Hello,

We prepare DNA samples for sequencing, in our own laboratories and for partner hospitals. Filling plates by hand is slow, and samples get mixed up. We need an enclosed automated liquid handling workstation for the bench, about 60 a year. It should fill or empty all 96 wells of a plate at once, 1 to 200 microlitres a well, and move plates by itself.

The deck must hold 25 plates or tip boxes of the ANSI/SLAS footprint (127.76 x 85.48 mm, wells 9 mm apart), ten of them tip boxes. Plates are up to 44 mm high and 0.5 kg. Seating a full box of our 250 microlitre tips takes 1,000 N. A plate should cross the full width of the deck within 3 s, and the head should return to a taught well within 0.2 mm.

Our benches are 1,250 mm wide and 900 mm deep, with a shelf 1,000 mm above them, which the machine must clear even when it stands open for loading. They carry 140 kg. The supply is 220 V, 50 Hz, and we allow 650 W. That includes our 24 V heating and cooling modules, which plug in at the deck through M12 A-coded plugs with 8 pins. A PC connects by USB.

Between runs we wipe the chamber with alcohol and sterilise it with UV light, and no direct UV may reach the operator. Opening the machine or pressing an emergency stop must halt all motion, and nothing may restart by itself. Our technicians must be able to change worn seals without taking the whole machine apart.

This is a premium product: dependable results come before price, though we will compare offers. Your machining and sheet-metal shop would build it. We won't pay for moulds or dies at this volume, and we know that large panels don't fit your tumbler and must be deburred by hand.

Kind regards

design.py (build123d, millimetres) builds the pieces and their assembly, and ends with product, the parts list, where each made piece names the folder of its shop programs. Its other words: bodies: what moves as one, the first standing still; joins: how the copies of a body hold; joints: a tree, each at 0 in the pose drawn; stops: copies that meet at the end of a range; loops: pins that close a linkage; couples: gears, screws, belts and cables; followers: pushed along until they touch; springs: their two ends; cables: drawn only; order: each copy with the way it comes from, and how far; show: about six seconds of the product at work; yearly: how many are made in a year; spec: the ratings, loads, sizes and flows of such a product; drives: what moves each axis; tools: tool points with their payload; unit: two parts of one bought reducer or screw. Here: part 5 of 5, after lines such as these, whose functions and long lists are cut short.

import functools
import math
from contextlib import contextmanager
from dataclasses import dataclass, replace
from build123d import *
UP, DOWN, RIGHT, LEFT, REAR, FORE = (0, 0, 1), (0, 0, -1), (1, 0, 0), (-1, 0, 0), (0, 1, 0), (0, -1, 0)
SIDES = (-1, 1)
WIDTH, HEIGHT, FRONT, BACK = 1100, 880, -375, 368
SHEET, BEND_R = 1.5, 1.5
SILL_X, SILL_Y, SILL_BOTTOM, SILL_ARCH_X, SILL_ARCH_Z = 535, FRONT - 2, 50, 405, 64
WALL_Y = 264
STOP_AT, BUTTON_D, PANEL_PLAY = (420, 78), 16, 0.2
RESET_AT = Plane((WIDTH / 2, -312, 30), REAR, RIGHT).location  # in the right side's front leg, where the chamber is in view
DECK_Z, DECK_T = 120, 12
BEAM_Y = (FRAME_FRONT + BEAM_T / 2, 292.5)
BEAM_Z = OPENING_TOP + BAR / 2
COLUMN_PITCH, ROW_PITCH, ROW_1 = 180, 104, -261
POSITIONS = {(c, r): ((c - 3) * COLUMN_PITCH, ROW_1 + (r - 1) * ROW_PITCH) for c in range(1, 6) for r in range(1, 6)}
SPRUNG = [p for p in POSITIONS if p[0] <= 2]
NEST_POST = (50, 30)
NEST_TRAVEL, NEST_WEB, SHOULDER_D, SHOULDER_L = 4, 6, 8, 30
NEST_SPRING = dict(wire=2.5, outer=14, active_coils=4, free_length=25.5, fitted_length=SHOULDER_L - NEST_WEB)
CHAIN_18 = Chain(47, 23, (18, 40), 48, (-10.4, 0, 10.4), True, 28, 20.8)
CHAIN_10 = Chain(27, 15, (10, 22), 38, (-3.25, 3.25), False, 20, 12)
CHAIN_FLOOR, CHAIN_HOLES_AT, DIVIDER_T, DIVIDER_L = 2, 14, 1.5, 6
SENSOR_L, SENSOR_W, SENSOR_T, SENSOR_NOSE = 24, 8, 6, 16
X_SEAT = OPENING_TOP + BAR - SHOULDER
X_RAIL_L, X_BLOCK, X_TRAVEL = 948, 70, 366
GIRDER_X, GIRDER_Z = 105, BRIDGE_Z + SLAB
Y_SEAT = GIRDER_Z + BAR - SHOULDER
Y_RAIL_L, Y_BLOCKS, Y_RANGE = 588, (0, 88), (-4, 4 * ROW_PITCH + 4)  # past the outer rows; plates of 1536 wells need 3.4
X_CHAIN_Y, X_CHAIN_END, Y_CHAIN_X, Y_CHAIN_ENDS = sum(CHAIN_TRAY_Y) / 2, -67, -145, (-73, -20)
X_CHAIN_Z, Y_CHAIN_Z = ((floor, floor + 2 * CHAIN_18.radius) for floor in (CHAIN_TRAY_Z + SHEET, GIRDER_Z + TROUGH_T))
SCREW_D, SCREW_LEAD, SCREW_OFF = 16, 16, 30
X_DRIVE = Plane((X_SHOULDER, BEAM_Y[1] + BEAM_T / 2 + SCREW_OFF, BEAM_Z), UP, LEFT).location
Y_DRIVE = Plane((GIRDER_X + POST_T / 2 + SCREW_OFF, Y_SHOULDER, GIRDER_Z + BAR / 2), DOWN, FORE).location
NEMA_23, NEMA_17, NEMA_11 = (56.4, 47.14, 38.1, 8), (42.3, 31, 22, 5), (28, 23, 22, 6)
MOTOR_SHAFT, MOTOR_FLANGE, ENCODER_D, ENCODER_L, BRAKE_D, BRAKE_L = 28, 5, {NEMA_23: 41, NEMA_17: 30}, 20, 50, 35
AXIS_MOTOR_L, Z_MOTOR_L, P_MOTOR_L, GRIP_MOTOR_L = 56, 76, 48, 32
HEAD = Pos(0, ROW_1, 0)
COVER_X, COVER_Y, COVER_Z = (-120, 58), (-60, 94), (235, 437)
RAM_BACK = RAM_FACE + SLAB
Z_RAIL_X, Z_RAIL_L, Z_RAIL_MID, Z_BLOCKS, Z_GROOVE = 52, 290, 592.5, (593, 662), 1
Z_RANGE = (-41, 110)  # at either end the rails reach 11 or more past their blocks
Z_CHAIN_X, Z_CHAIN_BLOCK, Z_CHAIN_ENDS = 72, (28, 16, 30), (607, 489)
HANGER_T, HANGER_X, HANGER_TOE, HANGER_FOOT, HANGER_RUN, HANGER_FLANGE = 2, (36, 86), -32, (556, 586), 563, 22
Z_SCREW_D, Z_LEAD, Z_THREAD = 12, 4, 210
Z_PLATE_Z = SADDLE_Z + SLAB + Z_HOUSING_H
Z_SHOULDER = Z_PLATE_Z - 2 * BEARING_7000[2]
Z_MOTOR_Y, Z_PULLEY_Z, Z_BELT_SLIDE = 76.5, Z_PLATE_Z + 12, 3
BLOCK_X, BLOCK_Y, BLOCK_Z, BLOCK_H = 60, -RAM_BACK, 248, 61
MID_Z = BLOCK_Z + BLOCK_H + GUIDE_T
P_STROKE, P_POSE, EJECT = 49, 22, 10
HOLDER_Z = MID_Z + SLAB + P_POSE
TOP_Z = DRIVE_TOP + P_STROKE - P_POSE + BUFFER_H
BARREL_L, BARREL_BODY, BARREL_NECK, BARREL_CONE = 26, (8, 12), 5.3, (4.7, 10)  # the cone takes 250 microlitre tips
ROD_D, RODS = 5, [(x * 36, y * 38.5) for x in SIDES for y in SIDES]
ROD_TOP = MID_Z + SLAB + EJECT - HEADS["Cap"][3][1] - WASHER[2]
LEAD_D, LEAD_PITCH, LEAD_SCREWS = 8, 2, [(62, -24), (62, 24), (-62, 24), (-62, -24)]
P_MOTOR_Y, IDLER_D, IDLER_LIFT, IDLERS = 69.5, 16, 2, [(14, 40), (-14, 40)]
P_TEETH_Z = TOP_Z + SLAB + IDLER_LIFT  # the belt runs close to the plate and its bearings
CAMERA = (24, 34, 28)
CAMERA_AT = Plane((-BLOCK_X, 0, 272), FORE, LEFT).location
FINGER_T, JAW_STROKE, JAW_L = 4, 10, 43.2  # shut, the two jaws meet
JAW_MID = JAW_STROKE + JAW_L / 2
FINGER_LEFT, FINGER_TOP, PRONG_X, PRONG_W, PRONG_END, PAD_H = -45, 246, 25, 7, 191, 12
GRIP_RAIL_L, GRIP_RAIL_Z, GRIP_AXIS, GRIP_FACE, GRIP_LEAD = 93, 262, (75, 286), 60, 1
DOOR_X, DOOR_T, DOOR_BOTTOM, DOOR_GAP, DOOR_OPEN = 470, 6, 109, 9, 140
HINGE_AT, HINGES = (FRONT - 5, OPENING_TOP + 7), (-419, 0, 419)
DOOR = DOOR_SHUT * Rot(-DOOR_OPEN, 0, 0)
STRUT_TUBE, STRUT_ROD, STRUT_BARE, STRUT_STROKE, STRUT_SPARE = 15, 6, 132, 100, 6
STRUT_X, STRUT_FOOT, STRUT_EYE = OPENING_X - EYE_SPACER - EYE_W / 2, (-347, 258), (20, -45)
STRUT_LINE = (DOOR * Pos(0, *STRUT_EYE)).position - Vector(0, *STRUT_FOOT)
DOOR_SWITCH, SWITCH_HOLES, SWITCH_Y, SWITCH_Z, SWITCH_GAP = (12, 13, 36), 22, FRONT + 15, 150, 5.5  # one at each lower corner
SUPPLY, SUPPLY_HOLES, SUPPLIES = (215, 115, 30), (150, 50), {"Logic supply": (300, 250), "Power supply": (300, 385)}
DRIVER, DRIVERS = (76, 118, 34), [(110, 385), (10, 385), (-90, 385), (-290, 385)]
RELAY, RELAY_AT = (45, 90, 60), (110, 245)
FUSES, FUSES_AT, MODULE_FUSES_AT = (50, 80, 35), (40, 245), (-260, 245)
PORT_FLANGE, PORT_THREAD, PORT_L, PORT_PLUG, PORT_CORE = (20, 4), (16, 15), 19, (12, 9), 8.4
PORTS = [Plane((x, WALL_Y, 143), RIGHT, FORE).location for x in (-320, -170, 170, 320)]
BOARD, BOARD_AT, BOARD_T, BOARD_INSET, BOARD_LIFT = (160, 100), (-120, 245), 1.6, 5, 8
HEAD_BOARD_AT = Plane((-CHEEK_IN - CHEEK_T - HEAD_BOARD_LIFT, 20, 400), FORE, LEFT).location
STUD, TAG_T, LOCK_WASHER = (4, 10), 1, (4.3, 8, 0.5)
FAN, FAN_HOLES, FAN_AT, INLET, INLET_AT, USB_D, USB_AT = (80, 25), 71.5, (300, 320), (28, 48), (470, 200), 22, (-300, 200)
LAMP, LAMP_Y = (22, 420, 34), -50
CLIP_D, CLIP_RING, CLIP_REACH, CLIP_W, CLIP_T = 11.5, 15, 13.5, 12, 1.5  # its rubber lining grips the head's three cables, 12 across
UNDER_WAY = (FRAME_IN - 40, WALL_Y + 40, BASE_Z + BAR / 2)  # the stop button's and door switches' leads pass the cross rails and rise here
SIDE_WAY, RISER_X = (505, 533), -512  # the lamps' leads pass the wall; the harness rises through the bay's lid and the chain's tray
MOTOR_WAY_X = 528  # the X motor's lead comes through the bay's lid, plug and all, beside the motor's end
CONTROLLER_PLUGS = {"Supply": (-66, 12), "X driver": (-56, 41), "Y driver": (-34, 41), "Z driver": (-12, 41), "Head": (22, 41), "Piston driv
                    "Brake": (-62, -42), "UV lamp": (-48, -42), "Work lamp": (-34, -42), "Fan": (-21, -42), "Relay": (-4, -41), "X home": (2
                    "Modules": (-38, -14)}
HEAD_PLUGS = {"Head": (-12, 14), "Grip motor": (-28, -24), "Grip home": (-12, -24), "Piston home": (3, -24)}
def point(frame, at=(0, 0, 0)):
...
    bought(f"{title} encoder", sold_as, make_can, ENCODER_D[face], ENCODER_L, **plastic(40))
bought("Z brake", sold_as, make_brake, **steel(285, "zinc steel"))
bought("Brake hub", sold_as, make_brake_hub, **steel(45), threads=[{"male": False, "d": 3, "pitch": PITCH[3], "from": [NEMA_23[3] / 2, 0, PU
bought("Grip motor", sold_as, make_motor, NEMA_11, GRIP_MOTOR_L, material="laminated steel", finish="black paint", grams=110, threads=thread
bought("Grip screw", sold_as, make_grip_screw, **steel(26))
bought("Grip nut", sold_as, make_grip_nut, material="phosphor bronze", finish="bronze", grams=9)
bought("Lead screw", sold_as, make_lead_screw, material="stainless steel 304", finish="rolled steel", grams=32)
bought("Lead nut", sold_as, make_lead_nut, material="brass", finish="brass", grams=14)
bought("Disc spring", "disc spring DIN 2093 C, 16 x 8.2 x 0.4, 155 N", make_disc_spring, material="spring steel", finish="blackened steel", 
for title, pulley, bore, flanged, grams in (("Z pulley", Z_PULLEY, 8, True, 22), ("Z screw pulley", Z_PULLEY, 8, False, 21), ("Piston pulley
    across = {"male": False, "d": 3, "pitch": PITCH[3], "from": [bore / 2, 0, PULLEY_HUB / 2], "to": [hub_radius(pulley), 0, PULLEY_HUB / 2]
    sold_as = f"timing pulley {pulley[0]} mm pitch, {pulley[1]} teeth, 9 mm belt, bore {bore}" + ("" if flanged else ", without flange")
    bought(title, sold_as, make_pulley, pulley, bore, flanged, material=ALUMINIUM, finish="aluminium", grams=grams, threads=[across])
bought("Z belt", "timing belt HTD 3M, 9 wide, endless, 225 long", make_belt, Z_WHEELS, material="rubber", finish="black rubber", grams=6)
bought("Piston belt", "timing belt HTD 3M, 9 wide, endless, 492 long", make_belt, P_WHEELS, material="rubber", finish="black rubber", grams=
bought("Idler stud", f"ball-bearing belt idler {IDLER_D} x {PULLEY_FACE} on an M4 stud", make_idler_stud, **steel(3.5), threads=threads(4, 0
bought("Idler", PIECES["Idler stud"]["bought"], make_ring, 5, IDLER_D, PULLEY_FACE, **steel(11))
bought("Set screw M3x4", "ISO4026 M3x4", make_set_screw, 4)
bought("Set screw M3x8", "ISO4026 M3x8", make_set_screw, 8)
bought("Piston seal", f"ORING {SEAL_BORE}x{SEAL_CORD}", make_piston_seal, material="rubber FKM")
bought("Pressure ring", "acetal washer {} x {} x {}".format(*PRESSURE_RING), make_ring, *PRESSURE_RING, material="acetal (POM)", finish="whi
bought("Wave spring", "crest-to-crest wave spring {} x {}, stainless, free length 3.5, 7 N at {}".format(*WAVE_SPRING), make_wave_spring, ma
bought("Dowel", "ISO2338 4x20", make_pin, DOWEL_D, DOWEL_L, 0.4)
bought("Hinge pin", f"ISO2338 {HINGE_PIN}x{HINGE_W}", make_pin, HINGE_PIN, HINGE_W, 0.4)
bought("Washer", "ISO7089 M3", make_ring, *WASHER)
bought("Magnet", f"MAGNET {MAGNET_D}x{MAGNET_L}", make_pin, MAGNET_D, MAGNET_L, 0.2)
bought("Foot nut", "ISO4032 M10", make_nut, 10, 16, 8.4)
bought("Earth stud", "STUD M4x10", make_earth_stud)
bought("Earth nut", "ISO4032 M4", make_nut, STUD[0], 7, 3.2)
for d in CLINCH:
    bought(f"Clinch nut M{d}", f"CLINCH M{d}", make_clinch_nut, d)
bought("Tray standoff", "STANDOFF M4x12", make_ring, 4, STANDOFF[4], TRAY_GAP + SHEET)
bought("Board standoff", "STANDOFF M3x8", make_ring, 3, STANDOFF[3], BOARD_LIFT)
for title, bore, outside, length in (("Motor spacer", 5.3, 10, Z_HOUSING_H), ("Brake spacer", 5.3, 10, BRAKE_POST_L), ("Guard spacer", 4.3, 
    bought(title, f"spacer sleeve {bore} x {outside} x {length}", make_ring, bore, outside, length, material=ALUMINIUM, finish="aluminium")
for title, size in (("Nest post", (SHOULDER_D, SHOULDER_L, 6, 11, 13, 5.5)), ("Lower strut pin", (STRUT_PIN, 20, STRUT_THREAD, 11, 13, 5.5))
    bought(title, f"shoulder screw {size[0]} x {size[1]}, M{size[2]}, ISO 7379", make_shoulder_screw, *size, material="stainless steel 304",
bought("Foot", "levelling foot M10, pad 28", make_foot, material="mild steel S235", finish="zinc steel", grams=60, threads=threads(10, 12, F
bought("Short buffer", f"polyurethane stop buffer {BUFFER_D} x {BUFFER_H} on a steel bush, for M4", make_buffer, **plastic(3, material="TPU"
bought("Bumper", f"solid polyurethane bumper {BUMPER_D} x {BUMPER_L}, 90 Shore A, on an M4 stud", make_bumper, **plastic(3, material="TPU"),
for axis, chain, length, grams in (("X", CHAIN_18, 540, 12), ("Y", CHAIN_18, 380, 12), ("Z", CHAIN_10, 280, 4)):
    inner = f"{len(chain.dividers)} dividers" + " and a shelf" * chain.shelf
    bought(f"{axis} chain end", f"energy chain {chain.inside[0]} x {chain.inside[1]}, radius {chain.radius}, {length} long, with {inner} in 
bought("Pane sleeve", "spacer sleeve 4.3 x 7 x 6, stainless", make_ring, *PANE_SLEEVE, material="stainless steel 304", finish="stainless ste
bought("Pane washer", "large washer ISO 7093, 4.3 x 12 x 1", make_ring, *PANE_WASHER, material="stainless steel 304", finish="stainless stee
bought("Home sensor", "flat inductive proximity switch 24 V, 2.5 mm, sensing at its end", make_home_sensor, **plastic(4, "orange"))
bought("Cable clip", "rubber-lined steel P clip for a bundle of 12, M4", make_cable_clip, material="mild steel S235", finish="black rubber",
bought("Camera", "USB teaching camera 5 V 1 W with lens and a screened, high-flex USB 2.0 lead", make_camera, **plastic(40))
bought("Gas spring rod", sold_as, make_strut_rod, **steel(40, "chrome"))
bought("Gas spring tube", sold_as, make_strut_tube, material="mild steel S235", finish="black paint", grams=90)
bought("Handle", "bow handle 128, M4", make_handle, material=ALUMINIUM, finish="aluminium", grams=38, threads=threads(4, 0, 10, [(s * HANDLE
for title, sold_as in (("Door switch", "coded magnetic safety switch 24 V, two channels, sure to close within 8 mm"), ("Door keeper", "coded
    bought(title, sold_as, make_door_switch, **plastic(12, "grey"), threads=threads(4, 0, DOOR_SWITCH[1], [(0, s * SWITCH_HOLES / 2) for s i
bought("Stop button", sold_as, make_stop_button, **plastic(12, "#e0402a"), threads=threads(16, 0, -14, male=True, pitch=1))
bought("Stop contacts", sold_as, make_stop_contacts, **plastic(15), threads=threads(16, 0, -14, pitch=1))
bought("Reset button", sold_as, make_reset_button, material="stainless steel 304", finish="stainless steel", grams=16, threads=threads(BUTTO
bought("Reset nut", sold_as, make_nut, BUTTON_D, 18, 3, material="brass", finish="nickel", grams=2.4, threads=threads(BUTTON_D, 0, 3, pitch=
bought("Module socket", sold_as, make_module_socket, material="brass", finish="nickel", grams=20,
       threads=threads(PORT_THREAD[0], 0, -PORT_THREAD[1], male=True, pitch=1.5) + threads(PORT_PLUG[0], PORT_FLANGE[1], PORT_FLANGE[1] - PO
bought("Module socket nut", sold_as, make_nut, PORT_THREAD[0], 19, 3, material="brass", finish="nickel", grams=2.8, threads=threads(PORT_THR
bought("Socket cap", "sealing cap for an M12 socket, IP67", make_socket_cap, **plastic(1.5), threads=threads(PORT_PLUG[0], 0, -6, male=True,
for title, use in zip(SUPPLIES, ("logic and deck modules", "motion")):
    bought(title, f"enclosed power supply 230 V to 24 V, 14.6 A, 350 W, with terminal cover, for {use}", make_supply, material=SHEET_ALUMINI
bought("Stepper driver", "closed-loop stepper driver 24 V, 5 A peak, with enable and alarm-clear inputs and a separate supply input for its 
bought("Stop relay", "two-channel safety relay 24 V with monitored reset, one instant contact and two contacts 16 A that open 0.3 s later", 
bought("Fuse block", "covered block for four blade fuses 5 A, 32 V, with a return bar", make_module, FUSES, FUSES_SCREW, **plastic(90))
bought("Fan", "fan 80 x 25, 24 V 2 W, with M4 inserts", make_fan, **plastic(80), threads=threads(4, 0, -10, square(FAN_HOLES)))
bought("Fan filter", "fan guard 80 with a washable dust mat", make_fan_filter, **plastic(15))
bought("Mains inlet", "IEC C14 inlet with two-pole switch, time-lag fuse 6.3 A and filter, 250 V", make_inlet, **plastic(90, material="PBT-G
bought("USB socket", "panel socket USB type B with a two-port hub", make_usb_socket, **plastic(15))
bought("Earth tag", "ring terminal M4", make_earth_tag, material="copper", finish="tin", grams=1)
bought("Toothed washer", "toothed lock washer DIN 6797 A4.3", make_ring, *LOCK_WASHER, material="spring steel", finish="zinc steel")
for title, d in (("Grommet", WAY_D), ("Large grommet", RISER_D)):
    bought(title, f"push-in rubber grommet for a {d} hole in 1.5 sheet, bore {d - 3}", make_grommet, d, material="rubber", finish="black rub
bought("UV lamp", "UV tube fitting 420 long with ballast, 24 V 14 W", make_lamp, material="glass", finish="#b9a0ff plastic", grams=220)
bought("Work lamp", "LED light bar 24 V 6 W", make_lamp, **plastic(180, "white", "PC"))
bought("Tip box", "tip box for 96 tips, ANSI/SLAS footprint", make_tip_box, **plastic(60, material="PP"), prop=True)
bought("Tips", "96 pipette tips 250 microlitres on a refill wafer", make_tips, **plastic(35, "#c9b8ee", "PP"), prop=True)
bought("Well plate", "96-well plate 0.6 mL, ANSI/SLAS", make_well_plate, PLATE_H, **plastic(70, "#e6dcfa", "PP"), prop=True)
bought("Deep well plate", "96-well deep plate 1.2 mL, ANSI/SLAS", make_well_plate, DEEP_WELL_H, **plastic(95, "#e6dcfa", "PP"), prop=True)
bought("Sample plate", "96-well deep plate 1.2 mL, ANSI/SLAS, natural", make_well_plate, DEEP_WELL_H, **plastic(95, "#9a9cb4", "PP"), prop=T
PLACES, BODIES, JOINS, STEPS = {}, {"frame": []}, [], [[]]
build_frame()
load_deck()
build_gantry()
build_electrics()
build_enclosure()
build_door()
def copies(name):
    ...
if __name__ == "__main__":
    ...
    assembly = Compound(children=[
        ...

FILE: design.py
        *copies("X ball screw"),  # X ball screw
        *copies("X ball nut"),  # X ball nut
        *copies("Y ball screw"),  # Y ball screw
        *copies("Y ball nut"),  # Y ball nut
        *copies("Z ball screw"),  # Z ball screw
        *copies("Z ball nut"),  # Z ball nut
        *copies("Thrust bearing 7001 inner ring"),  # Thrust bearing 7001 inner ring
        *copies("Thrust bearing 7001 outer ring"),  # Thrust bearing 7001 outer ring
        *copies("Thrust bearing 7000 inner ring"),  # Thrust bearing 7000 inner ring
        *copies("Thrust bearing 7000 outer ring"),  # Thrust bearing 7000 outer ring
        *copies("Bearing 6000 inner ring"),  # Bearing 6000 inner ring
        *copies("Bearing 6000 outer ring"),  # Bearing 6000 outer ring
        *copies("Bearing 606 inner ring"),  # Bearing 606 inner ring
        *copies("Bearing 606 outer ring"),  # Bearing 606 outer ring
        *copies("Shim 28"),  # Shim 28
        *copies("Shim 26"),  # Shim 26
        *copies("Lock nut M12"),  # Lock nut M12
        *copies("Lock nut M10"),  # Lock nut M10
        *copies("Circlip"),  # Circlip
        *copies("Coupling"),  # Coupling
        *copies("Axis motor"),  # Axis motor
        *copies("Axis motor shaft"),  # Axis motor shaft
        *copies("Axis encoder"),  # Axis encoder
        *copies("Z motor"),  # Z motor
        *copies("Z motor shaft"),  # Z motor shaft
        *copies("Z encoder"),  # Z encoder
        *copies("Piston motor"),  # Piston motor
        *copies("Piston motor shaft"),  # Piston motor shaft
        *copies("Piston encoder"),  # Piston encoder
        *copies("Z brake"),  # Z brake
        *copies("Brake hub"),  # Brake hub
        *copies("Grip motor"),  # Grip motor
        *copies("Grip screw"),  # Grip screw
        *copies("Grip nut"),  # Grip nut
        *copies("Lead screw"),  # Lead screw
        *copies("Lead nut"),  # Lead nut
        *copies("Disc spring"),  # Disc spring
        *copies("Z pulley"),  # Z pulley
        *copies("Z screw pulley"),  # Z screw pulley
        *copies("Piston pulley"),  # Piston pulley
        *copies("Piston pinion"),  # Piston pinion
        *copies("Z belt"),  # Z belt
        *copies("Piston belt"),  # Piston belt
        *copies("Idler stud"),  # Idler stud
        *copies("Idler"),  # Idler
        *copies("Set screw M3x4"),  # Set screw M3x4
        *copies("Set screw M3x8"),  # Set screw M3x8
        *copies("Piston seal"),  # Piston seal
        *copies("Pressure ring"),  # Pressure ring
        *copies("Wave spring"),  # Wave spring
        *copies("Dowel"),  # Dowel
        *copies("Hinge pin"),  # Hinge pin
        *copies("Washer"),  # Washer
        *copies("Magnet"),  # Magnet
        *copies("Foot nut"),  # Foot nut
        *copies("Earth stud"),  # Earth stud
        *copies("Earth nut"),  # Earth nut
        *copies("Clinch nut M3"),  # Clinch nut M3
        *copies("Clinch nut M4"),  # Clinch nut M4
        *copies("Tray standoff"),  # Tray standoff
        *copies("Board standoff"),  # Board standoff
        *copies("Motor spacer"),  # Motor spacer
        *copies("Brake spacer"),  # Brake spacer
        *copies("Guard spacer"),  # Guard spacer
        *copies("Board spacer"),  # Board spacer
        *copies("Eye spacer"),  # Eye spacer
        *copies("Short flag sleeve"),  # Short flag sleeve
        *copies("Nest post"),  # Nest post
        *copies("Lower strut pin"),  # Lower strut pin
        *copies("Upper strut pin"),  # Upper strut pin
        *copies("Foot"),  # Foot
        *copies("Short buffer"),  # Short buffer
        *copies("Bumper"),  # Bumper
        *copies("X chain end"),  # X chain end
        *copies("Y chain end"),  # Y chain end
        *copies("Z chain end"),  # Z chain end
        *copies("Pane sleeve"),  # Pane sleeve
        *copies("Pane washer"),  # Pane washer
        *copies("Home sensor"),  # Home sensor
        *copies("Cable clip"),  # Cable clip
        *copies("Camera"),  # Camera
        *copies("Gas spring rod"),  # Gas spring rod
        *copies("Gas spring tube"),  # Gas spring tube
        *copies("Handle"),  # Handle
        *copies("Door switch"),  # Door switch
        *copies("Door keeper"),  # Door keeper
        *copies("Stop button"),  # Stop button
        *copies("Stop contacts"),  # Stop contacts
        *copies("Reset button"),  # Reset button
        *copies("Reset nut"),  # Reset nut
        *copies("Module socket"),  # Module socket
        *copies("Module socket nut"),  # Module socket nut
        *copies("Socket cap"),  # Socket cap
        *copies("Logic supply"),  # Logic supply
        *copies("Power supply"),  # Power supply
        *copies("Stepper driver"),  # Stepper driver
        *copies("Stop relay"),  # Stop relay
        *copies("Fuse block"),  # Fuse block
        *copies("Fan"),  # Fan
        *copies("Fan filter"),  # Fan filter
        *copies("Mains inlet"),  # Mains inlet
        *copies("USB socket"),  # USB socket
        *copies("Earth tag"),  # Earth tag
        *copies("Toothed washer"),  # Toothed washer
        *copies("Grommet"),  # Grommet
        *copies("Large grommet"),  # Large grommet
        *copies("UV lamp"),  # UV lamp
        *copies("Work lamp"),  # Work lamp
        *copies("Tip box"),  # Tip box
        *copies("Tips"),  # Tips
        *copies("Well plate"),  # Well plate
        *copies("Deep well plate"),  # Deep well plate
        *copies("Sample plate"),  # Sample plate
        *copies("Cap screw M6x35"),  # Cap screw M6x35
        *copies("Cap screw M6x16"),  # Cap screw M6x16
        *copies("Cap screw M6x60"),  # Cap screw M6x60
        *copies("Cap screw M6x25"),  # Cap screw M6x25
        *copies("Cap screw M6x20"),  # Cap screw M6x20
        *copies("Cap screw M4x25"),  # Cap screw M4x25
        *copies("Cap screw M4x16"),  # Cap screw M4x16
        *copies("Button screw M4x10"),  # Button screw M4x10
        *copies("Cap screw M4x20"),  # Cap screw M4x20
        *copies("Cap screw M6x40"),  # Cap screw M6x40
        *copies("Cap screw M3x8"),  # Cap screw M3x8
        *copies("Cap screw M5x20"),  # Cap screw M5x20
        *copies("Cap screw M3x10"),  # Cap screw M3x10
        *copies("Cap screw M4x12"),  # Cap screw M4x12
        *copies("Cap screw M4x8"),  # Cap screw M4x8
        *copies("Cap screw M5x12"),  # Cap screw M5x12
        *copies("Cap screw M5x16"),  # Cap screw M5x16
        *copies("Button screw M3x8"),  # Button screw M3x8
        *copies("Button screw M4x8"),  # Button screw M4x8
        *copies("Cap screw M3x12"),  # Cap screw M3x12
        *copies("Cap screw M3x16"),  # Cap screw M3x16
        *copies("Cap screw M3x14"),  # Cap screw M3x14
        *copies("Button screw M3x16"),  # Button screw M3x16
        *copies("Button screw M3x6"),  # Button screw M3x6
        *copies("Button screw M3x10"),  # Button screw M3x10
        *copies("Cap screw M2.5x6"),  # Cap screw M2.5x6
        *copies("Cap screw M4x60"),  # Cap screw M4x60
        *copies("Cap screw M5x40"),  # Cap screw M5x40
        *copies("Cap screw M4x35"),  # Cap screw M4x35
        *copies("Cap screw M5x80"),  # Cap screw M5x80
        *copies("Cap screw M4x40"),  # Cap screw M4x40
        *copies("Button screw M4x6"),  # Button screw M4x6
        *copies("Button screw M4x5"),  # Button screw M4x5
        *copies("Button screw M4x16"),  # Button screw M4x16
        *copies("Button screw M4x12"),  # Button screw M4x12
        *copies("Button screw M4x14"),  # Button screw M4x14
    ])


# ---------------------------------------------------------------- motion and wiring


def slide(name, on, moves, at, axis, span, **more):
    return {"name": name, "type": "slide", "on": on, "moves": moves, "at": list(at), "axis": list(axis), "range": [round(v, 2) for v in span], **more}


def hinge(name, on, at, axis, **more):
    return {"name": name, "type": "hinge", "on": on, "moves": name, "at": list(at), "axis": list(axis), **more}


def in_head(x, y, z):
    return (x, ROW_1 + y, z)


def cable(d, colour, *stations):
    """Stations are (body, x, y, z); each corner between them is rounded to three diameters and a half, or to a radius that its station adds."""
    at, radii = [Vector(*station[1:4]) for station in stations], [(*station, 3.5 * d)[4] for station in stations]
    ways = [(b - a).normalized() for a, b in zip(at, at[1:])]
    cuts = [0, *(radius * math.tan(math.radians(u.get_angle(v)) / 2) for radius, u, v in zip(radii[1:], ways, ways[1:])), 0]
    through = []
    for k, way in enumerate(ways):
        share = min(1, 0.98 * (at[k + 1] - at[k]).length / (cuts[k] + cuts[k + 1] + 0.01))
        for n, sign in ((k, 1), (k + 1, -1)):
            through.append([stations[n][0], [round(v, 2) for v in at[n] + way * sign * cuts[n] * share], [round(v, 3) for v in way]])
    return {"d": d, "finish": f"{colour} rubber", "through": through}


def on(body, *points):
    """Stations on a body; those on the carriage and the ram count from the middle of the barrel field."""
    return [(body, *(in_head(*at[:3]) if body in ("carriage", "ram") else at[:3]), *at[3:]) for at in points]


def tail(sensor, beyond=0):
    return point(sensor, (SENSOR_NOSE - SENSOR_L - beyond, 0, SENSOR_T / 2))


def socket(motor_at, d, behind, beyond=0):
    return point(motor_at, (-d / 2 - 2 - beyond, 0, -behind))


def plug(name):
    return point(on_tray(*BOARD_AT, BOARD_LIFT - SHEET), (*CONTROLLER_PLUGS[name], BOARD_T + 2))


def head_plug(name, lift=2):
    return point(HEAD_BOARD_AT, (*HEAD_PLUGS[name], BOARD_T + lift))


def terminal(at, size, along, end):
    """On the upper (1) or lower (-1) strip of a driver, the relay or a fuse block."""
    return point(on_tray(*at), (along, end * (size[1] / 2 - 14.5), size[2] - 10))


def supply(name, along):
    return point(on_tray(*SUPPLIES[name]), (7 - SUPPLY[0] / 2, along, 16))


def behind(lane, *points):
    """From the first point back to a lane behind the tray, and along it past the others."""
    return on("frame", points[0], *((x, lane, z) for x, _, z in points))


def patch(d, colour, lane, *points):
    return cable(d, colour, *behind(lane, *points), *on("frame", points[-1]))


# The trailing harness rises through the bay's lid and runs through the X chain, down to the trough, through the Y chain and down through the saddle.
# Each cable has its diameter and a compartment of its own, 8.9 x 8.2: its place across the chains, and its level in the X chain's lower run.
COLUMNS, LEVEL = (-15.6, -5.2, 5.2, 15.6), 4.9
SEATS = {"Y home": (3, COLUMNS[0], -LEVEL), "Z home": (3, COLUMNS[0], LEVEL), "Z motor": (6, COLUMNS[1], -LEVEL), "Brake": (3, COLUMNS[1], LEVEL),
         "Camera": (4, COLUMNS[2], -LEVEL), "Y motor": (6, COLUMNS[2], LEVEL), "Head": (6, COLUMNS[3], -LEVEL), "Piston motor": (6, COLUMNS[3], LEVEL)}
# Three go on through two clips, the Z chain and two more clips to the ram: their place across that chain, and upward and forward in the clips
Z_SEATS = {"Piston motor": (-7.5, 3, 0), "Camera": (0, 0, 4), "Head": (7.5, -3, 0)}
X_RUNS, Y_RUNS = ([z + CHAIN_18.height / 2 for z in floors] for floors in (X_CHAIN_Z, Y_CHAIN_Z))
CHAIN_SPARE, DROP_Y, SADDLE_DROP, POCKET_DROP, RISER_Z = 10, 291, (-60, 93), -110, 500
X_BEND = X_CHAIN_END + CHAIN_SPARE + X_TRAVEL / 2 + CHAIN_18.radius
Y_BEND = Y_CHAIN_ENDS[1] - CHAIN_SPARE + Y_RANGE[0] / 2 - CHAIN_18.radius
Z_BEND = Z_CHAIN_ENDS[0] + 1.5 - Z_RANGE[0] / 2 + CHAIN_10.radius


def x_loop(across, level):
    return [(body, X_BEND - level, X_CHAIN_Y + across, z - s * level, CHAIN_18.radius - level) for s, body, z in zip(SIDES, ("frame", "bridge"), X_RUNS)]


def y_loop(across, level):
    return [(body, Y_CHAIN_X - across, ROW_1 + Y_BEND - level, z + s * level, CHAIN_18.radius + level) for s, body, z in zip(SIDES, ("bridge", "carriage"), Y_RUNS)]


def z_loop(across, level):
    return on("carriage", *((Z_CHAIN_X + across, y - s * level, Z_BEND + level, CHAIN_10.radius + level) for s, y in zip(SIDES, Z_RUNS)))


def chain_edges(i, j):
    """One of the four edges of each chain."""
    d, across, level = CHAIN_18.height / 2, i * (CHAIN_18.width - CHAIN_18.height / 2) / 2, j * CHAIN_18.height / 4
    x, y = Y_CHAIN_X - across, X_CHAIN_Y + across
    yield cable(d, "black", *on("frame", (X_CHAIN_END, y, X_RUNS[0] + level)), *x_loop(across, level), *on("bridge", (X_CHAIN_END, y, X_RUNS[1] - level)))
    yield cable(d, "black", *on("bridge", (x, Y_CHAIN_ENDS[0], Y_RUNS[0] - level)), *y_loop(across, level), *on("carriage", (x, Y_CHAIN_ENDS[1], Y_RUNS[1] + level)))
    d, across, level = CHAIN_10.height / 2, i * (CHAIN_10.width - CHAIN_10.height / 2) / 2, j * CHAIN_10.height / 4
    x = Z_CHAIN_X + across
    yield cable(d, "black", *on("carriage", (x, Z_RUNS[0] + level, Z_CHAIN_ENDS[0])), *z_loop(across, level), *on("ram", (x, Z_RUNS[1] - level, Z_CHAIN_ENDS[1])))


def to_bridge(name, source):
    _, across, level = SEATS[name]
    x, y, low, high = RISER_X - 0.7 * level, X_CHAIN_Y + 0.6 * across, X_RUNS[0] + level, X_RUNS[1] - level
    riser = behind(y, source, (x, 0, RISER_Z)) + on("frame", (x, y, low + 10), (RISER_X + 90, X_CHAIN_Y + across, low))
    return riser + x_loop(across, level) + on("bridge", (Y_CHAIN_X - across, X_CHAIN_Y + across, high), (Y_CHAIN_X - across, DROP_Y + level, high))


def to_saddle(name, source, x, y):
    """As far as the place where it drops through the saddle, or rises to the Z brake."""
    _, across, level = SEATS[name]
    trough = on("bridge", (Y_CHAIN_X - across, DROP_Y + level, Y_RUNS[0] - level + 4), (Y_CHAIN_X - across, DROP_Y - 90, Y_RUNS[0] - level))
    return to_bridge(name, source) + trough + y_loop(across, level) + on("carriage", (Y_CHAIN_X - across, y, Y_RUNS[1] + level), (x, y, Y_RUNS[1] + level + 5))


def to_ram(name, source):
    across, up, forward = Z_SEATS[name]
    x, run, lid = Z_CHAIN_X + across, HANGER_RUN + up, COVER_Z[1] + CLIP_RING / 2 + up
    hanger = on("carriage", (SADDLE_DROP[0] + up, Z_RUNS[0] - forward, run), (x, Z_RUNS[0] - forward, run), (x, Z_RUNS[0], Z_CHAIN_ENDS[0] - CHAIN_HOLES_AT))
    ram = on("ram", (x, Z_RUNS[1], Z_CHAIN_ENDS[1] - CHAIN_HOLES_AT), (x, Z_RUNS[1] - forward, lid), (POCKET_DROP - up, Z_RUNS[1] - forward, lid))
    return to_saddle(name, source, SADDLE_DROP[0] + up, SADDLE_DROP[1] - forward) + hanger + z_loop(across, 0) + ram


def trailing(name, colour, way, source, *place, end=()):
    return cable(SEATS[name][0], colour, *way(name, source, *place), *end)


P_MOTOR_AT = Pos(0, P_MOTOR_Y, TOP_Z)
X_PLUG, Y_PLUG = ([socket(at, ENCODER_D[NEMA_23], AXIS_MOTOR_L + ENCODER_L / 2, beyond) for beyond in (45, 0)] for at in (X_MOTOR_AT, Y_MOTOR_AT))
Z_PLUG, BRAKE_PLUG = socket(Z_MOTOR_AT, ENCODER_D[NEMA_23], Z_MOTOR_L + ENCODER_L / 2), socket(BRAKE_AT, BRAKE_D, BRAKE_L / 2)
P_PLUG = socket(P_MOTOR_AT, ENCODER_D[NEMA_17], P_MOTOR_L + ENCODER_L / 2)
INLET_TABS = [point(on_back(*INLET_AT), (0, y, -45)) for y in (-16, 0, 16)]
POCKET_X, HUB = COVER_X[0] + 10, [point(on_back(*USB_AT), (s * 5, 0, -25)) for s in SIDES]
SWITCH_LEADS = {s: point(at, (0, DOOR_SWITCH[2] / 2, DOOR_SWITCH[1] / 2)) for s, at in SWITCHES.items()}


def under_deck(s, shift, along, lower=0):
    x, y, z, rise = s * UNDER_WAY[0] + shift, UNDER_WAY[1] + lower, UNDER_WAY[2] - lower, 140 - shift + 3 * lower
    return on("frame", (x, -270, z), (x, y, z), (x, y, rise)) + behind(351, terminal(RELAY_AT, RELAY, along, -1), (x - 80 * s, 0, rise))[::-1]


def port(k, across):
    return point(PORTS[k], (across, 0, -PORT_L))


def to_chamber(name, s, lane, shift):
    """From a plug of the controller through a grommet of the wall."""
    x, z = s * SIDE_WAY[0] + shift, SIDE_WAY[1]
    return behind(lane, plug(name), (x - 65 * s, 0, RISER_Z + shift)) + on("frame", (x, WALL_Y + 30, z), (x, WALL_Y - 20, z))


def lamp_lead(name, s, lane, colour):
    x = s * (SIDE_WAY[0] + 2.5)
    return cable(4, colour, *to_chamber(name, s, lane, 2.5 * s), *on("frame", (x, WALL_Y - 20, BEAM_Z), (x, LAMP_Y + LAMP[1] / 2, BEAM_Z)))


def tag(at):
    return point(at, (14, 0, LOCK_WASHER[2] + TAG_T))


def bond(stud, lane, at, *points):
    """An earth wire from a stud on the tray, back to a lane and on to the tag of a panel."""
    return cable(3, "green", *behind(lane, tag(TRAY_EARTHS[stud])), *on("frame", *points, point(at, (14, 0, 16)), tag(at)))


def in_pocket(d, name, *points):
    start = head_plug(name)
    return cable(d, "black", *on("ram", start, (POCKET_X, *start[1:]), *points))


# The leads run behind the rear wall, in the hood and inside the head
CABLES = [
    *(cable(6, "black", *on("frame", INLET_TABS[1 + k], (INLET_AT[0], 300, INLET_TABS[1 + k][2]), (INLET_AT[0] - 15 * k, 305 + 10 * k, 260 + 20 * k)), *behind(331, supply(name, 30))[::-1]) for k, name in enumerate(SUPPLIES)),
    cable(3, "green", *on("frame", INLET_TABS[0], (INLET_AT[0], 300, INLET_TABS[0][2]), point(TRAY_EARTHS[0], (14, 0, 24)), tag(TRAY_EARTHS[0]))),
    bond(1, 326, COVER_EARTH),
    bond(1, 330, WALL_EARTH),
    bond(1, 316, PANEL_EARTHS[1], (520, 316, 165)),
    bond(2, 316, PANEL_EARTHS[-1]),
    bond(2, 326, BEAM_EARTH, (RISER_X - 10, X_CHAIN_Y - 3, 400), (RISER_X - 10, X_CHAIN_Y - 3, BEAM_Z - 14)),
    bond(2, 351, HOOD_EARTH, (RISER_X - 10, X_CHAIN_Y + 3, 300), (RISER_X - 10, X_CHAIN_Y + 3, 735), (-543, 359, 765), (-543, 359, 850)),
    patch(5, "red", 316, supply("Logic supply", -30), (170, 0, 185), (0, 0, 185), plug("Supply")),

    patch(6, "red", 324, supply("Logic supply", -15), (170, 0, 172), (MODULE_FUSES_AT[0], 0, 172), terminal(MODULE_FUSES_AT, FUSES, 0, -1)),
    *(patch(4, "red", 326 + 4.5 * k, terminal(MODULE_FUSES_AT, FUSES, 15 - 10 * k, 1), port(k, 0)) for k in range(len(PORTS))),
    patch(3, "grey", 315, plug("Modules"), port(0, -3)),
    *(patch(3, "grey", 305, port(k, 3), port(k + 1, -3)) for k in range(len(PORTS) - 1)),
    patch(6, "red", 351, supply("Power supply", 0), (200, 0, 385), terminal(RELAY_AT, RELAY, -15, 1)),
    patch(6, "red", 355, terminal(RELAY_AT, RELAY, 10, 1), terminal(FUSES_AT, FUSES, 0, -1)),
    *(patch(4, "red", 334 + 5 * k, terminal(FUSES_AT, FUSES, 10 * k - 15, 1), terminal(at, DRIVER, -22, -1)) for k, at in enumerate(DRIVERS)),
    *(patch(4, "grey", 317 + 4 * k, plug(f"{axis} driver"), terminal(at, DRIVER, 20, -1)) for k, (axis, at) in enumerate(zip(("X", "Y", "Z", "Piston"), DRIVERS))),
    patch(4, "grey", 346, plug("Relay"), terminal(RELAY_AT, RELAY, 15, -1)),
    cable(3, "black", *behind(360, plug("Fan"), (FAN_AT[0] - 80, 0, FAN_AT[1] - 30)), *on("frame", (FAN_AT[0] - FAN[0] / 2, 360, FAN_AT[1] - 30))),
    patch(4, "grey", 318, plug("USB"), HUB[0]),
    cable(4, "yellow", *on("frame", (STOP_AT[0], SILL_Y + SHEET + 38, STOP_AT[1]), (STOP_AT[0], -320, STOP_AT[1])), *under_deck(1, -3, -14)),
    cable(4, "yellow", *on("frame", point(RESET_AT, (0, 0, -33)), (UNDER_WAY[0], *point(RESET_AT)[1:])), *under_deck(1, 0, -19, 3.3)),
    *(cable(4, "yellow", *on("frame", lead, (*lead[:2], UNDER_WAY[2])), *under_deck(s, 3, 1 - 4 * s)) for s, lead in SWITCH_LEADS.items()),
    lamp_lead("UV lamp", 1, 345, "violet"),
    lamp_lead("Work lamp", -1, 322, "white"),
    cable(6, "orange", *behind(X_CHAIN_Y, terminal(DRIVERS[0], DRIVER, 0, 1), (MOTOR_WAY_X, 0, 470)), *on("frame", (MOTOR_WAY_X + 16, X_CHAIN_Y, 590), (MOTOR_WAY_X + 16, X_CHAIN_Y, X_PLUG[0][2]), *X_PLUG)),
    cable(3, "black", *to_chamber("X home", 1, 350, -2.5), *on("frame", (SIDE_WAY[0] - 2.5, WALL_Y - 20, 566), tail(X_SENSOR, 21), tail(X_SENSOR))),
    *(edge for i in SIDES for j in SIDES for edge in chain_edges(i, j)),
    trailing("Y motor", "orange", to_bridge, terminal(DRIVERS[1], DRIVER, 0, 1), end=on("bridge", *((Y_CHAIN_X - SEATS["Y motor"][1], *at) for at in ((DROP_Y + LEVEL, 720), Y_PLUG[1][1:])), Y_PLUG[1])),
    trailing("Y home", "black", to_bridge, plug("Y home"), end=on("bridge", (Y_CHAIN_X - SEATS["Y home"][1], DROP_Y - LEVEL, GIRDER_Z + 20), (tail(Y_SENSOR)[0] - 3, tail(Y_SENSOR)[1], GIRDER_Z + 20), tail(Y_SENSOR))),
    trailing("Z motor", "orange", to_saddle, terminal(DRIVERS[2], DRIVER, 15, 1), -66, Z_MOTOR_Y, end=on("carriage", (-66, *Z_PLUG[1:]), Z_PLUG)),
    trailing("Brake", "black", to_saddle, plug("Brake"), -56, 60, end=on("carriage", (-56, *BRAKE_PLUG[1:]), BRAKE_PLUG)),
    trailing("Z home", "black", to_saddle, plug("Z home"), -72, 47, end=on("carriage", (-72, 47, tail(Z_SENSOR)[2]), tail(Z_SENSOR))),
    trailing("Piston motor", "black", to_ram, terminal(DRIVERS[3], DRIVER, 0, 1), end=on("ram", (POCKET_DROP - 3, Z_RUNS[1] + 7, 400), (POCKET_DROP - 3, *P_PLUG[1:]), P_PLUG)),
    trailing("Head", "black", to_ram, plug("Head"), end=on("ram", head_plug("Head", 10))),
    cable(4, "black", *behind(318, HUB[1]), *to_ram("Camera", HUB[1])[2:], *on("ram", (POCKET_X - 5, Z_RUNS[1] - 4, 400), (POCKET_X - 5, *point(CAMERA_AT)[1:]), point(CAMERA_AT, (0, 0, CAMERA[0])))),
    in_pocket(4, "Grip motor", (POCKET_X, 78, GRIP_AXIS[1]), (GRIP_AXIS[0] - NEMA_11[0] / 2, 78, GRIP_AXIS[1])),
    in_pocket(3, "Grip home", (POCKET_X, 85, MID_Z - 3.5), tail(GRIP_SENSOR, 13), tail(GRIP_SENSOR)),
    in_pocket(3, "Piston home", (POCKET_X, 88, MID_Z - 7.5), (tail(P_SENSOR)[0], 88, MID_Z - 7.5), tail(P_SENSOR, 13), tail(P_SENSOR)),
]

LIFTED = {"z": 100}
product = {
    "name": "96-channel liquid handling workstation",
    "yearly": 60,
    "pieces": PIECES,
    "bodies": BODIES,
    "joins": JOINS,
    "joints": [
        slide("x", "frame", "bridge", (0, BEAM_Y[1], X_SEAT), RIGHT, (-X_TRAVEL, X_TRAVEL), after=LIFTED),
        slide("y", "bridge", "carriage", (GIRDER_X, ROW_1, Y_SEAT), REAR, Y_RANGE, after=LIFTED),
        slide("z", "carriage", "ram", in_head(Z_RAIL_X, RAM_BACK, Z_RAIL_MID), UP, Z_RANGE),
        slide("pistons", "ram", "pistons", in_head(0, 0, HOLDER_Z), UP, (-P_POSE, P_STROKE - P_POSE)),
        slide("stripper", "ram", "stripper", in_head(*RODS[0], MID_Z), UP, (-EJECT, 0)),
        slide("grip", "ram", "rear jaw", in_head(BLOCK_X, JAW_MID, GRIP_RAIL_Z), REAR, (-JAW_STROKE, 0)),
        slide("front jaw", "ram", "front jaw", in_head(BLOCK_X, -JAW_MID, GRIP_RAIL_Z), REAR, (0, JAW_STROKE)),
        hinge("x screw", "frame", point(X_DRIVE), RIGHT),
        hinge("y screw", "bridge", point(Y_DRIVE), REAR),
        hinge("z screw", "carriage", in_head(0, 0, Z_SHOULDER), UP),
        hinge("z rotor", "carriage", in_head(0, Z_MOTOR_Y, Z_PLATE_Z), UP),
        *(hinge(f"piston screw {k}", "ram", in_head(x, y, TOP_Z), UP) for k, (x, y) in enumerate(LEAD_SCREWS, 1)),
        *(hinge(f"idler {k}", "ram", in_head(x, y, P_TEETH_Z), UP) for k, (x, y) in enumerate(IDLERS, 1)),
        hinge("piston rotor", "ram", in_head(0, P_MOTOR_Y, TOP_Z), UP),
        hinge("grip screw", "ram", point(HEAD * GRIP_MOTOR_AT), REAR),
        *(slide(f"nest {c}{r}", "frame", f"nest {c}{r}", (POSITIONS[c, r][0] + NEST_POST[0], POSITIONS[c, r][1] + NEST_POST[1], DECK_Z + SHOULDER_L), UP, (-NEST_TRAVEL, 0)) for c, r in SPRUNG),
        hinge("door", "frame", (0, *HINGE_AT), RIGHT, range=[0, DOOR_OPEN], holds_by=["Gas spring tube-1", "Gas spring rod-1"]),
        *(hinge(f"{hand} strut rod", "frame", (s * STRUT_X, *STRUT_FOOT), RIGHT) for s, hand in zip(SIDES, ("left", "right"))),
        *(slide(f"{hand} strut", f"{hand} strut rod", f"{hand} strut tube", (s * STRUT_X, *STRUT_FOOT), STRUT_LINE.normalized(), (STRUT_SPARE - STRUT_STROKE, STRUT_SPARE)) for s, hand in zip(SIDES, ("left", "right"))),
    ],
    "loops": [{"between": [f"{hand} strut tube", "door"], "at": point(DOOR, (s * STRUT_X, *STRUT_EYE)), "axis": RIGHT} for s, hand in zip(SIDES, ("left", "right"))],
    "stops": [
        {"joint": "x", "at": -X_TRAVEL, "between": ["Bumper-3", "Stop post-3"]},
        {"joint": "x", "at": X_TRAVEL, "between": ["Bumper-4", "Stop post-4"]},
        {"joint": "y", "at": Y_RANGE[0], "between": ["Bumper-7", "Stop post-7"]},
        {"joint": "y", "at": Y_RANGE[1], "between": ["Bumper-8", "Stop post-8"]},
        {"joint": "z", "at": Z_RANGE[0], "between": ["Bumper-12", "Z stop lug-2"]},
        {"joint": "z", "at": Z_RANGE[1], "between": ["Bumper-10", "Right cheek-1"]},
        {"joint": "pistons", "at": -P_POSE, "between": ["Piston holder-1", "Capture plate-1"]},
        {"joint": "pistons", "at": P_STROKE - P_POSE, "between": ["Short buffer-1", "Head top plate-1"]},
        {"joint": "grip", "at": -JAW_STROKE, "between": ["Jaw-2", "Jaw-1"]},
        {"joint": "grip", "at": 0, "between": ["Jaw-2", "Gripper mount-1"]},
        {"joint": "door", "at": 0, "between": ["Hinge leaf-2", "Hinge block-2"]},
        {"joint": "door", "at": DOOR_OPEN, "between": ["Door seal-1", "Deck-1"]},
    ],
    "couples": [
        {"follows": "x screw", "drive": "x", "ratio": -360 / SCREW_LEAD, "between": ["X ball screw-1", "X ball nut-1"], "unit": True},
        {"follows": "y screw", "drive": "y", "ratio": -360 / SCREW_LEAD, "between": ["Y ball screw-1", "Y ball nut-1"], "unit": True},
        {"follows": "z screw", "drive": "z", "ratio": -360 / Z_LEAD, "between": ["Z ball screw-1", "Z ball nut-1"], "unit": True},
        {"follows": "z rotor", "drive": "z screw", "between": ["Z pulley-1", "Z screw pulley-1"], "belt": "Z belt-1"},
        *({"follows": f"piston screw {k}", "drive": "pistons", "ratio": -360 / LEAD_PITCH, "between": [f"Lead screw-{k}", f"Lead nut-{k}"], "unit": True} for k in (1, 2, 3, 4)),
        {"follows": "piston rotor", "drive": "piston screw 2", "between": ["Piston pinion-1", "Piston pulley-2"], "belt": "Piston belt-1"},
        *({"follows": f"idler {k}", "drive": "piston screw 2", "between": [f"Idler-{k}", "Piston pulley-2"], "belt": "Piston belt-1", "crossed": True} for k in (1, 2)),
        {"follows": "grip screw", "drive": "grip", "ratio": -360 / GRIP_LEAD, "between": ["Grip screw-1", "Grip nut-2"], "unit": True},
        {"follows": "front jaw", "drive": "grip screw", "ratio": GRIP_LEAD / 360, "between": ["Grip nut-1", "Grip screw-1"], "unit": True},
    ],
    "followers": [{"joint": "stripper", "between": [BODIES["stripper"][-1], "Piston holder-1"], "toward": 1}],
    "springs": [
        *({"copy": f"Nest spring-{4 * i + k}", "from": ["frame", point(PLACES["Nest spring"][4 * i + k - 1])], "to": [f"nest {c}{r}", point(PLACES["Nest spring"][4 * i + k - 1], (0, 0, NEST_SPRING["fitted_length"]))]} for i, (c, r) in enumerate(SPRUNG) for k in (1, 2, 3, 4)),
        *({"copy": f"Stripper spring-{k}", "from": ["ram", in_head(x, y, MID_Z)], "to": ["stripper", in_head(x, y, ROD_TOP)]} for k, (x, y) in enumerate(RODS, 1)),
    ],
    # Rated forces take half the motors' holding torque; ball screws pass 85 to 90 %, lead screws 25 to 30 %.
    # They hold at low speed; at top speed a stepper gives about a third of them
    "drives": [
        {"joint": "x", "by": ["Axis motor-1", "Axis motor shaft-1"], "rated": 210, "peak": 420, "speed": 400},
        {"joint": "y", "by": ["Axis motor-2", "Axis motor shaft-2"], "rated": 210, "peak": 420, "speed": 400},
        {"joint": "z", "by": ["Z motor-1", "Z motor shaft-1"], "rated": 1200, "peak": 2400, "speed": 100, "brake": True},
        {"joint": "pistons", "by": ["Piston motor-1", "Piston motor shaft-1"], "rated": 510, "peak": 1020, "speed": 30},
        {"joint": "grip", "by": ["Grip motor-1", "Grip screw-1"], "rated": 44, "peak": 88, "speed": 15},  # both jaws together
    ],
    "tools": [
        {"on": "Finger-2", "at": in_head(0, JAW_STROKE + JAW_L, PRONG_END + PAD_H / 2), "payload_kg": 0.5},  # a full plate or tip box; both fingers share it
        {"on": "Cylinder block-1", "at": in_head(0, 0, BLOCK_Z - BARREL_L), "payload_kg": 0.06},  # 96 full tips
    ],

    # Rails
    #   mains 220 V, 5 A, as the supplies have no power factor correction: inlet with switch and 6.3 A time-lag fuse to both supplies (3 x 1 mm2); its earth has a stud of its own on the tray
    #   earth, 1.5 mm2: from two more studs on the tray to the back cover, the rear wall, both side panels, the hood and the frame's rear beam
    #   motion 24 V, 14.6 A: upper supply, through the stop relay's two delayed 16 A contacts, to the first fuse block (2 x 2.5 mm2); from a 5 A fuse each to the four drivers (2 x 1 mm2)
    #   logic 24 V, 2.5 A: lower supply to the controller's 12 A screw plug (2 x 0.75 mm2), fused there at 3 A; the board makes 5 V, 1 A and 3.3 V
    #   modules 24 V, 12 A in all: lower supply to the second fuse block (2 x 2.5 mm2); from a 5 A fuse each to the four sockets (2 x 1 mm2), on three 2 A contacts a pole
    #   safe 24 V: from the board through the stop relay's instant contact and back, in the relay's cable
    # Loads, each with its driver or input and its cable
    #   X, Y and Z motors, 2.8 A, and piston motor, 1.7 A, each with its encoder: drivers 1 to 4, 5 A peak; one hybrid cable each, 4 x 0.5 + 6 x 0.14 mm2
    #   the drivers' logic and the encoders, 0.05 A each: logic 24 V in the pulse cables, 7 x 0.14 mm2, with step, direction, enable, clear and alarm
    #   Z brake, 24 V, 0.3 A: controller output Brake, fed from behind the stop relay; 2 x 0.25 mm2 in the harness
    #   grip motor, 0.7 A: driver on the head board, 1 A, fed from behind the stop relay through the head cable; 4 x 0.25 mm2
    #   X, Y and Z home sensors: filtered 24 V inputs of the controller; piston and grip home sensors: head board, then the head cable, 9 x 0.25 mm2, screened
    #   camera, 5 V, 0.2 A: its own screened USB lead, unbroken from the hub in the panel socket; the hub's other port goes to the controller
    #   stop button and both door switches, two channels each, in series: the stop relay's inputs, by leads under the deck, one with a pair for the button's lamp; the relay reports to the controller
    #   reset button: the relay's monitored start input, 2 x 0.25 mm2 under the deck
    #   deck modules' data: RS-485 from the controller, one twisted pair from socket to socket, on their other two contacts; it and the USB pair each pass a TVS array at the board's socket
    #   fan 0.1 A, UV lamp 0.6 A (from behind the stop relay, so only with the door shut), work lamp 0.25 A: controller outputs; UV lamp, brake and relay each have a plug that fits nowhere else
    # Stopping and starting
    #   the stop button or the door drops safe 24 V at once: UV lamp and gripper go off and the Z brake closes. The controller sees it, brakes X and Y within 0.1 s and 20 mm,
    #   and takes enable away; 0.3 s after the signal the relay cuts the motor rail, whatever the controller does
    #   shutting the door or twisting the stop out starts nothing: the relay closes only when Reset is pressed and let go, and the drivers stay disabled, as they are at power-up
    #   on the operator's word to go on, the controller clears the drivers' alarms and position errors, enables them where they stand, opens the brake, lifts Z, homes X and Y, and resumes the run
    "cables": CABLES,
    "order": STEPS[0],
    "show": [
        {"move": {"z": 100, "pistons": EJECT - P_POSE}, "seconds": 0.4},
        {"move": {"x": -COLUMN_PITCH}, "seconds": 0.3},
        {"move": {"z": -7}, "seconds": 0.4},
        {"move": {"z": -10, "nest 21": -3}, "seconds": 0.2},
        {"move": {"z": -7, "nest 21": 0}, "seconds": 0.1},
        {"move": {"z": 100}, "seconds": 0.4},
        {"move": {"x": COLUMN_PITCH, "y": ROW_PITCH}, "seconds": 0.5},
        {"move": {"z": -8}, "seconds": 0.4},
        {"move": {"pistons": P_STROKE - P_POSE - 4}, "seconds": 0.5},
        {"move": {"z": 100}, "seconds": 0.4},
        {"move": {"x": 2 * COLUMN_PITCH, "y": 3 * ROW_PITCH}, "seconds": 0.4},
        {"move": {"z": -8}, "seconds": 0.4},
        {"move": {"pistons": EJECT - P_POSE}, "seconds": 0.4},
        {"move": {"z": 100}, "seconds": 0.4},
        {"move": {"x": -2 * COLUMN_PITCH, "y": 2 * ROW_PITCH}, "seconds": 0.7},
        {"move": {"z": 5}, "seconds": 0.3},
        {"move": {"pistons": -P_POSE}, "seconds": 0.2},
        {"move": {"z": 100, "pistons": EJECT - P_POSE}, "seconds": 0.3},
        {"move": {"x": COLUMN_PITCH, "y": 0}, "seconds": 0.6},
        {"move": {"z": -20}, "seconds": 0.4},
        {"move": {"grip": -6.9}, "seconds": 0.3},
        {"move": {"grip": 0}, "seconds": 0.2},
        {"move": {"z": 100}, "seconds": 0.4},
        {"move": {"door": DOOR_OPEN}, "seconds": 0.6},
    ],
    "spec": {
        "size": [WIDTH, None, None],
        "grams": 110000,
        "volts": 220,
        "watts": 650,
        "loads": [{"on": "Cylinder block-1", "newtons": 1000, "way": UP, "at": in_head(0, 0, BLOCK_Z)}],  # pressing on 96 tips
    },
}
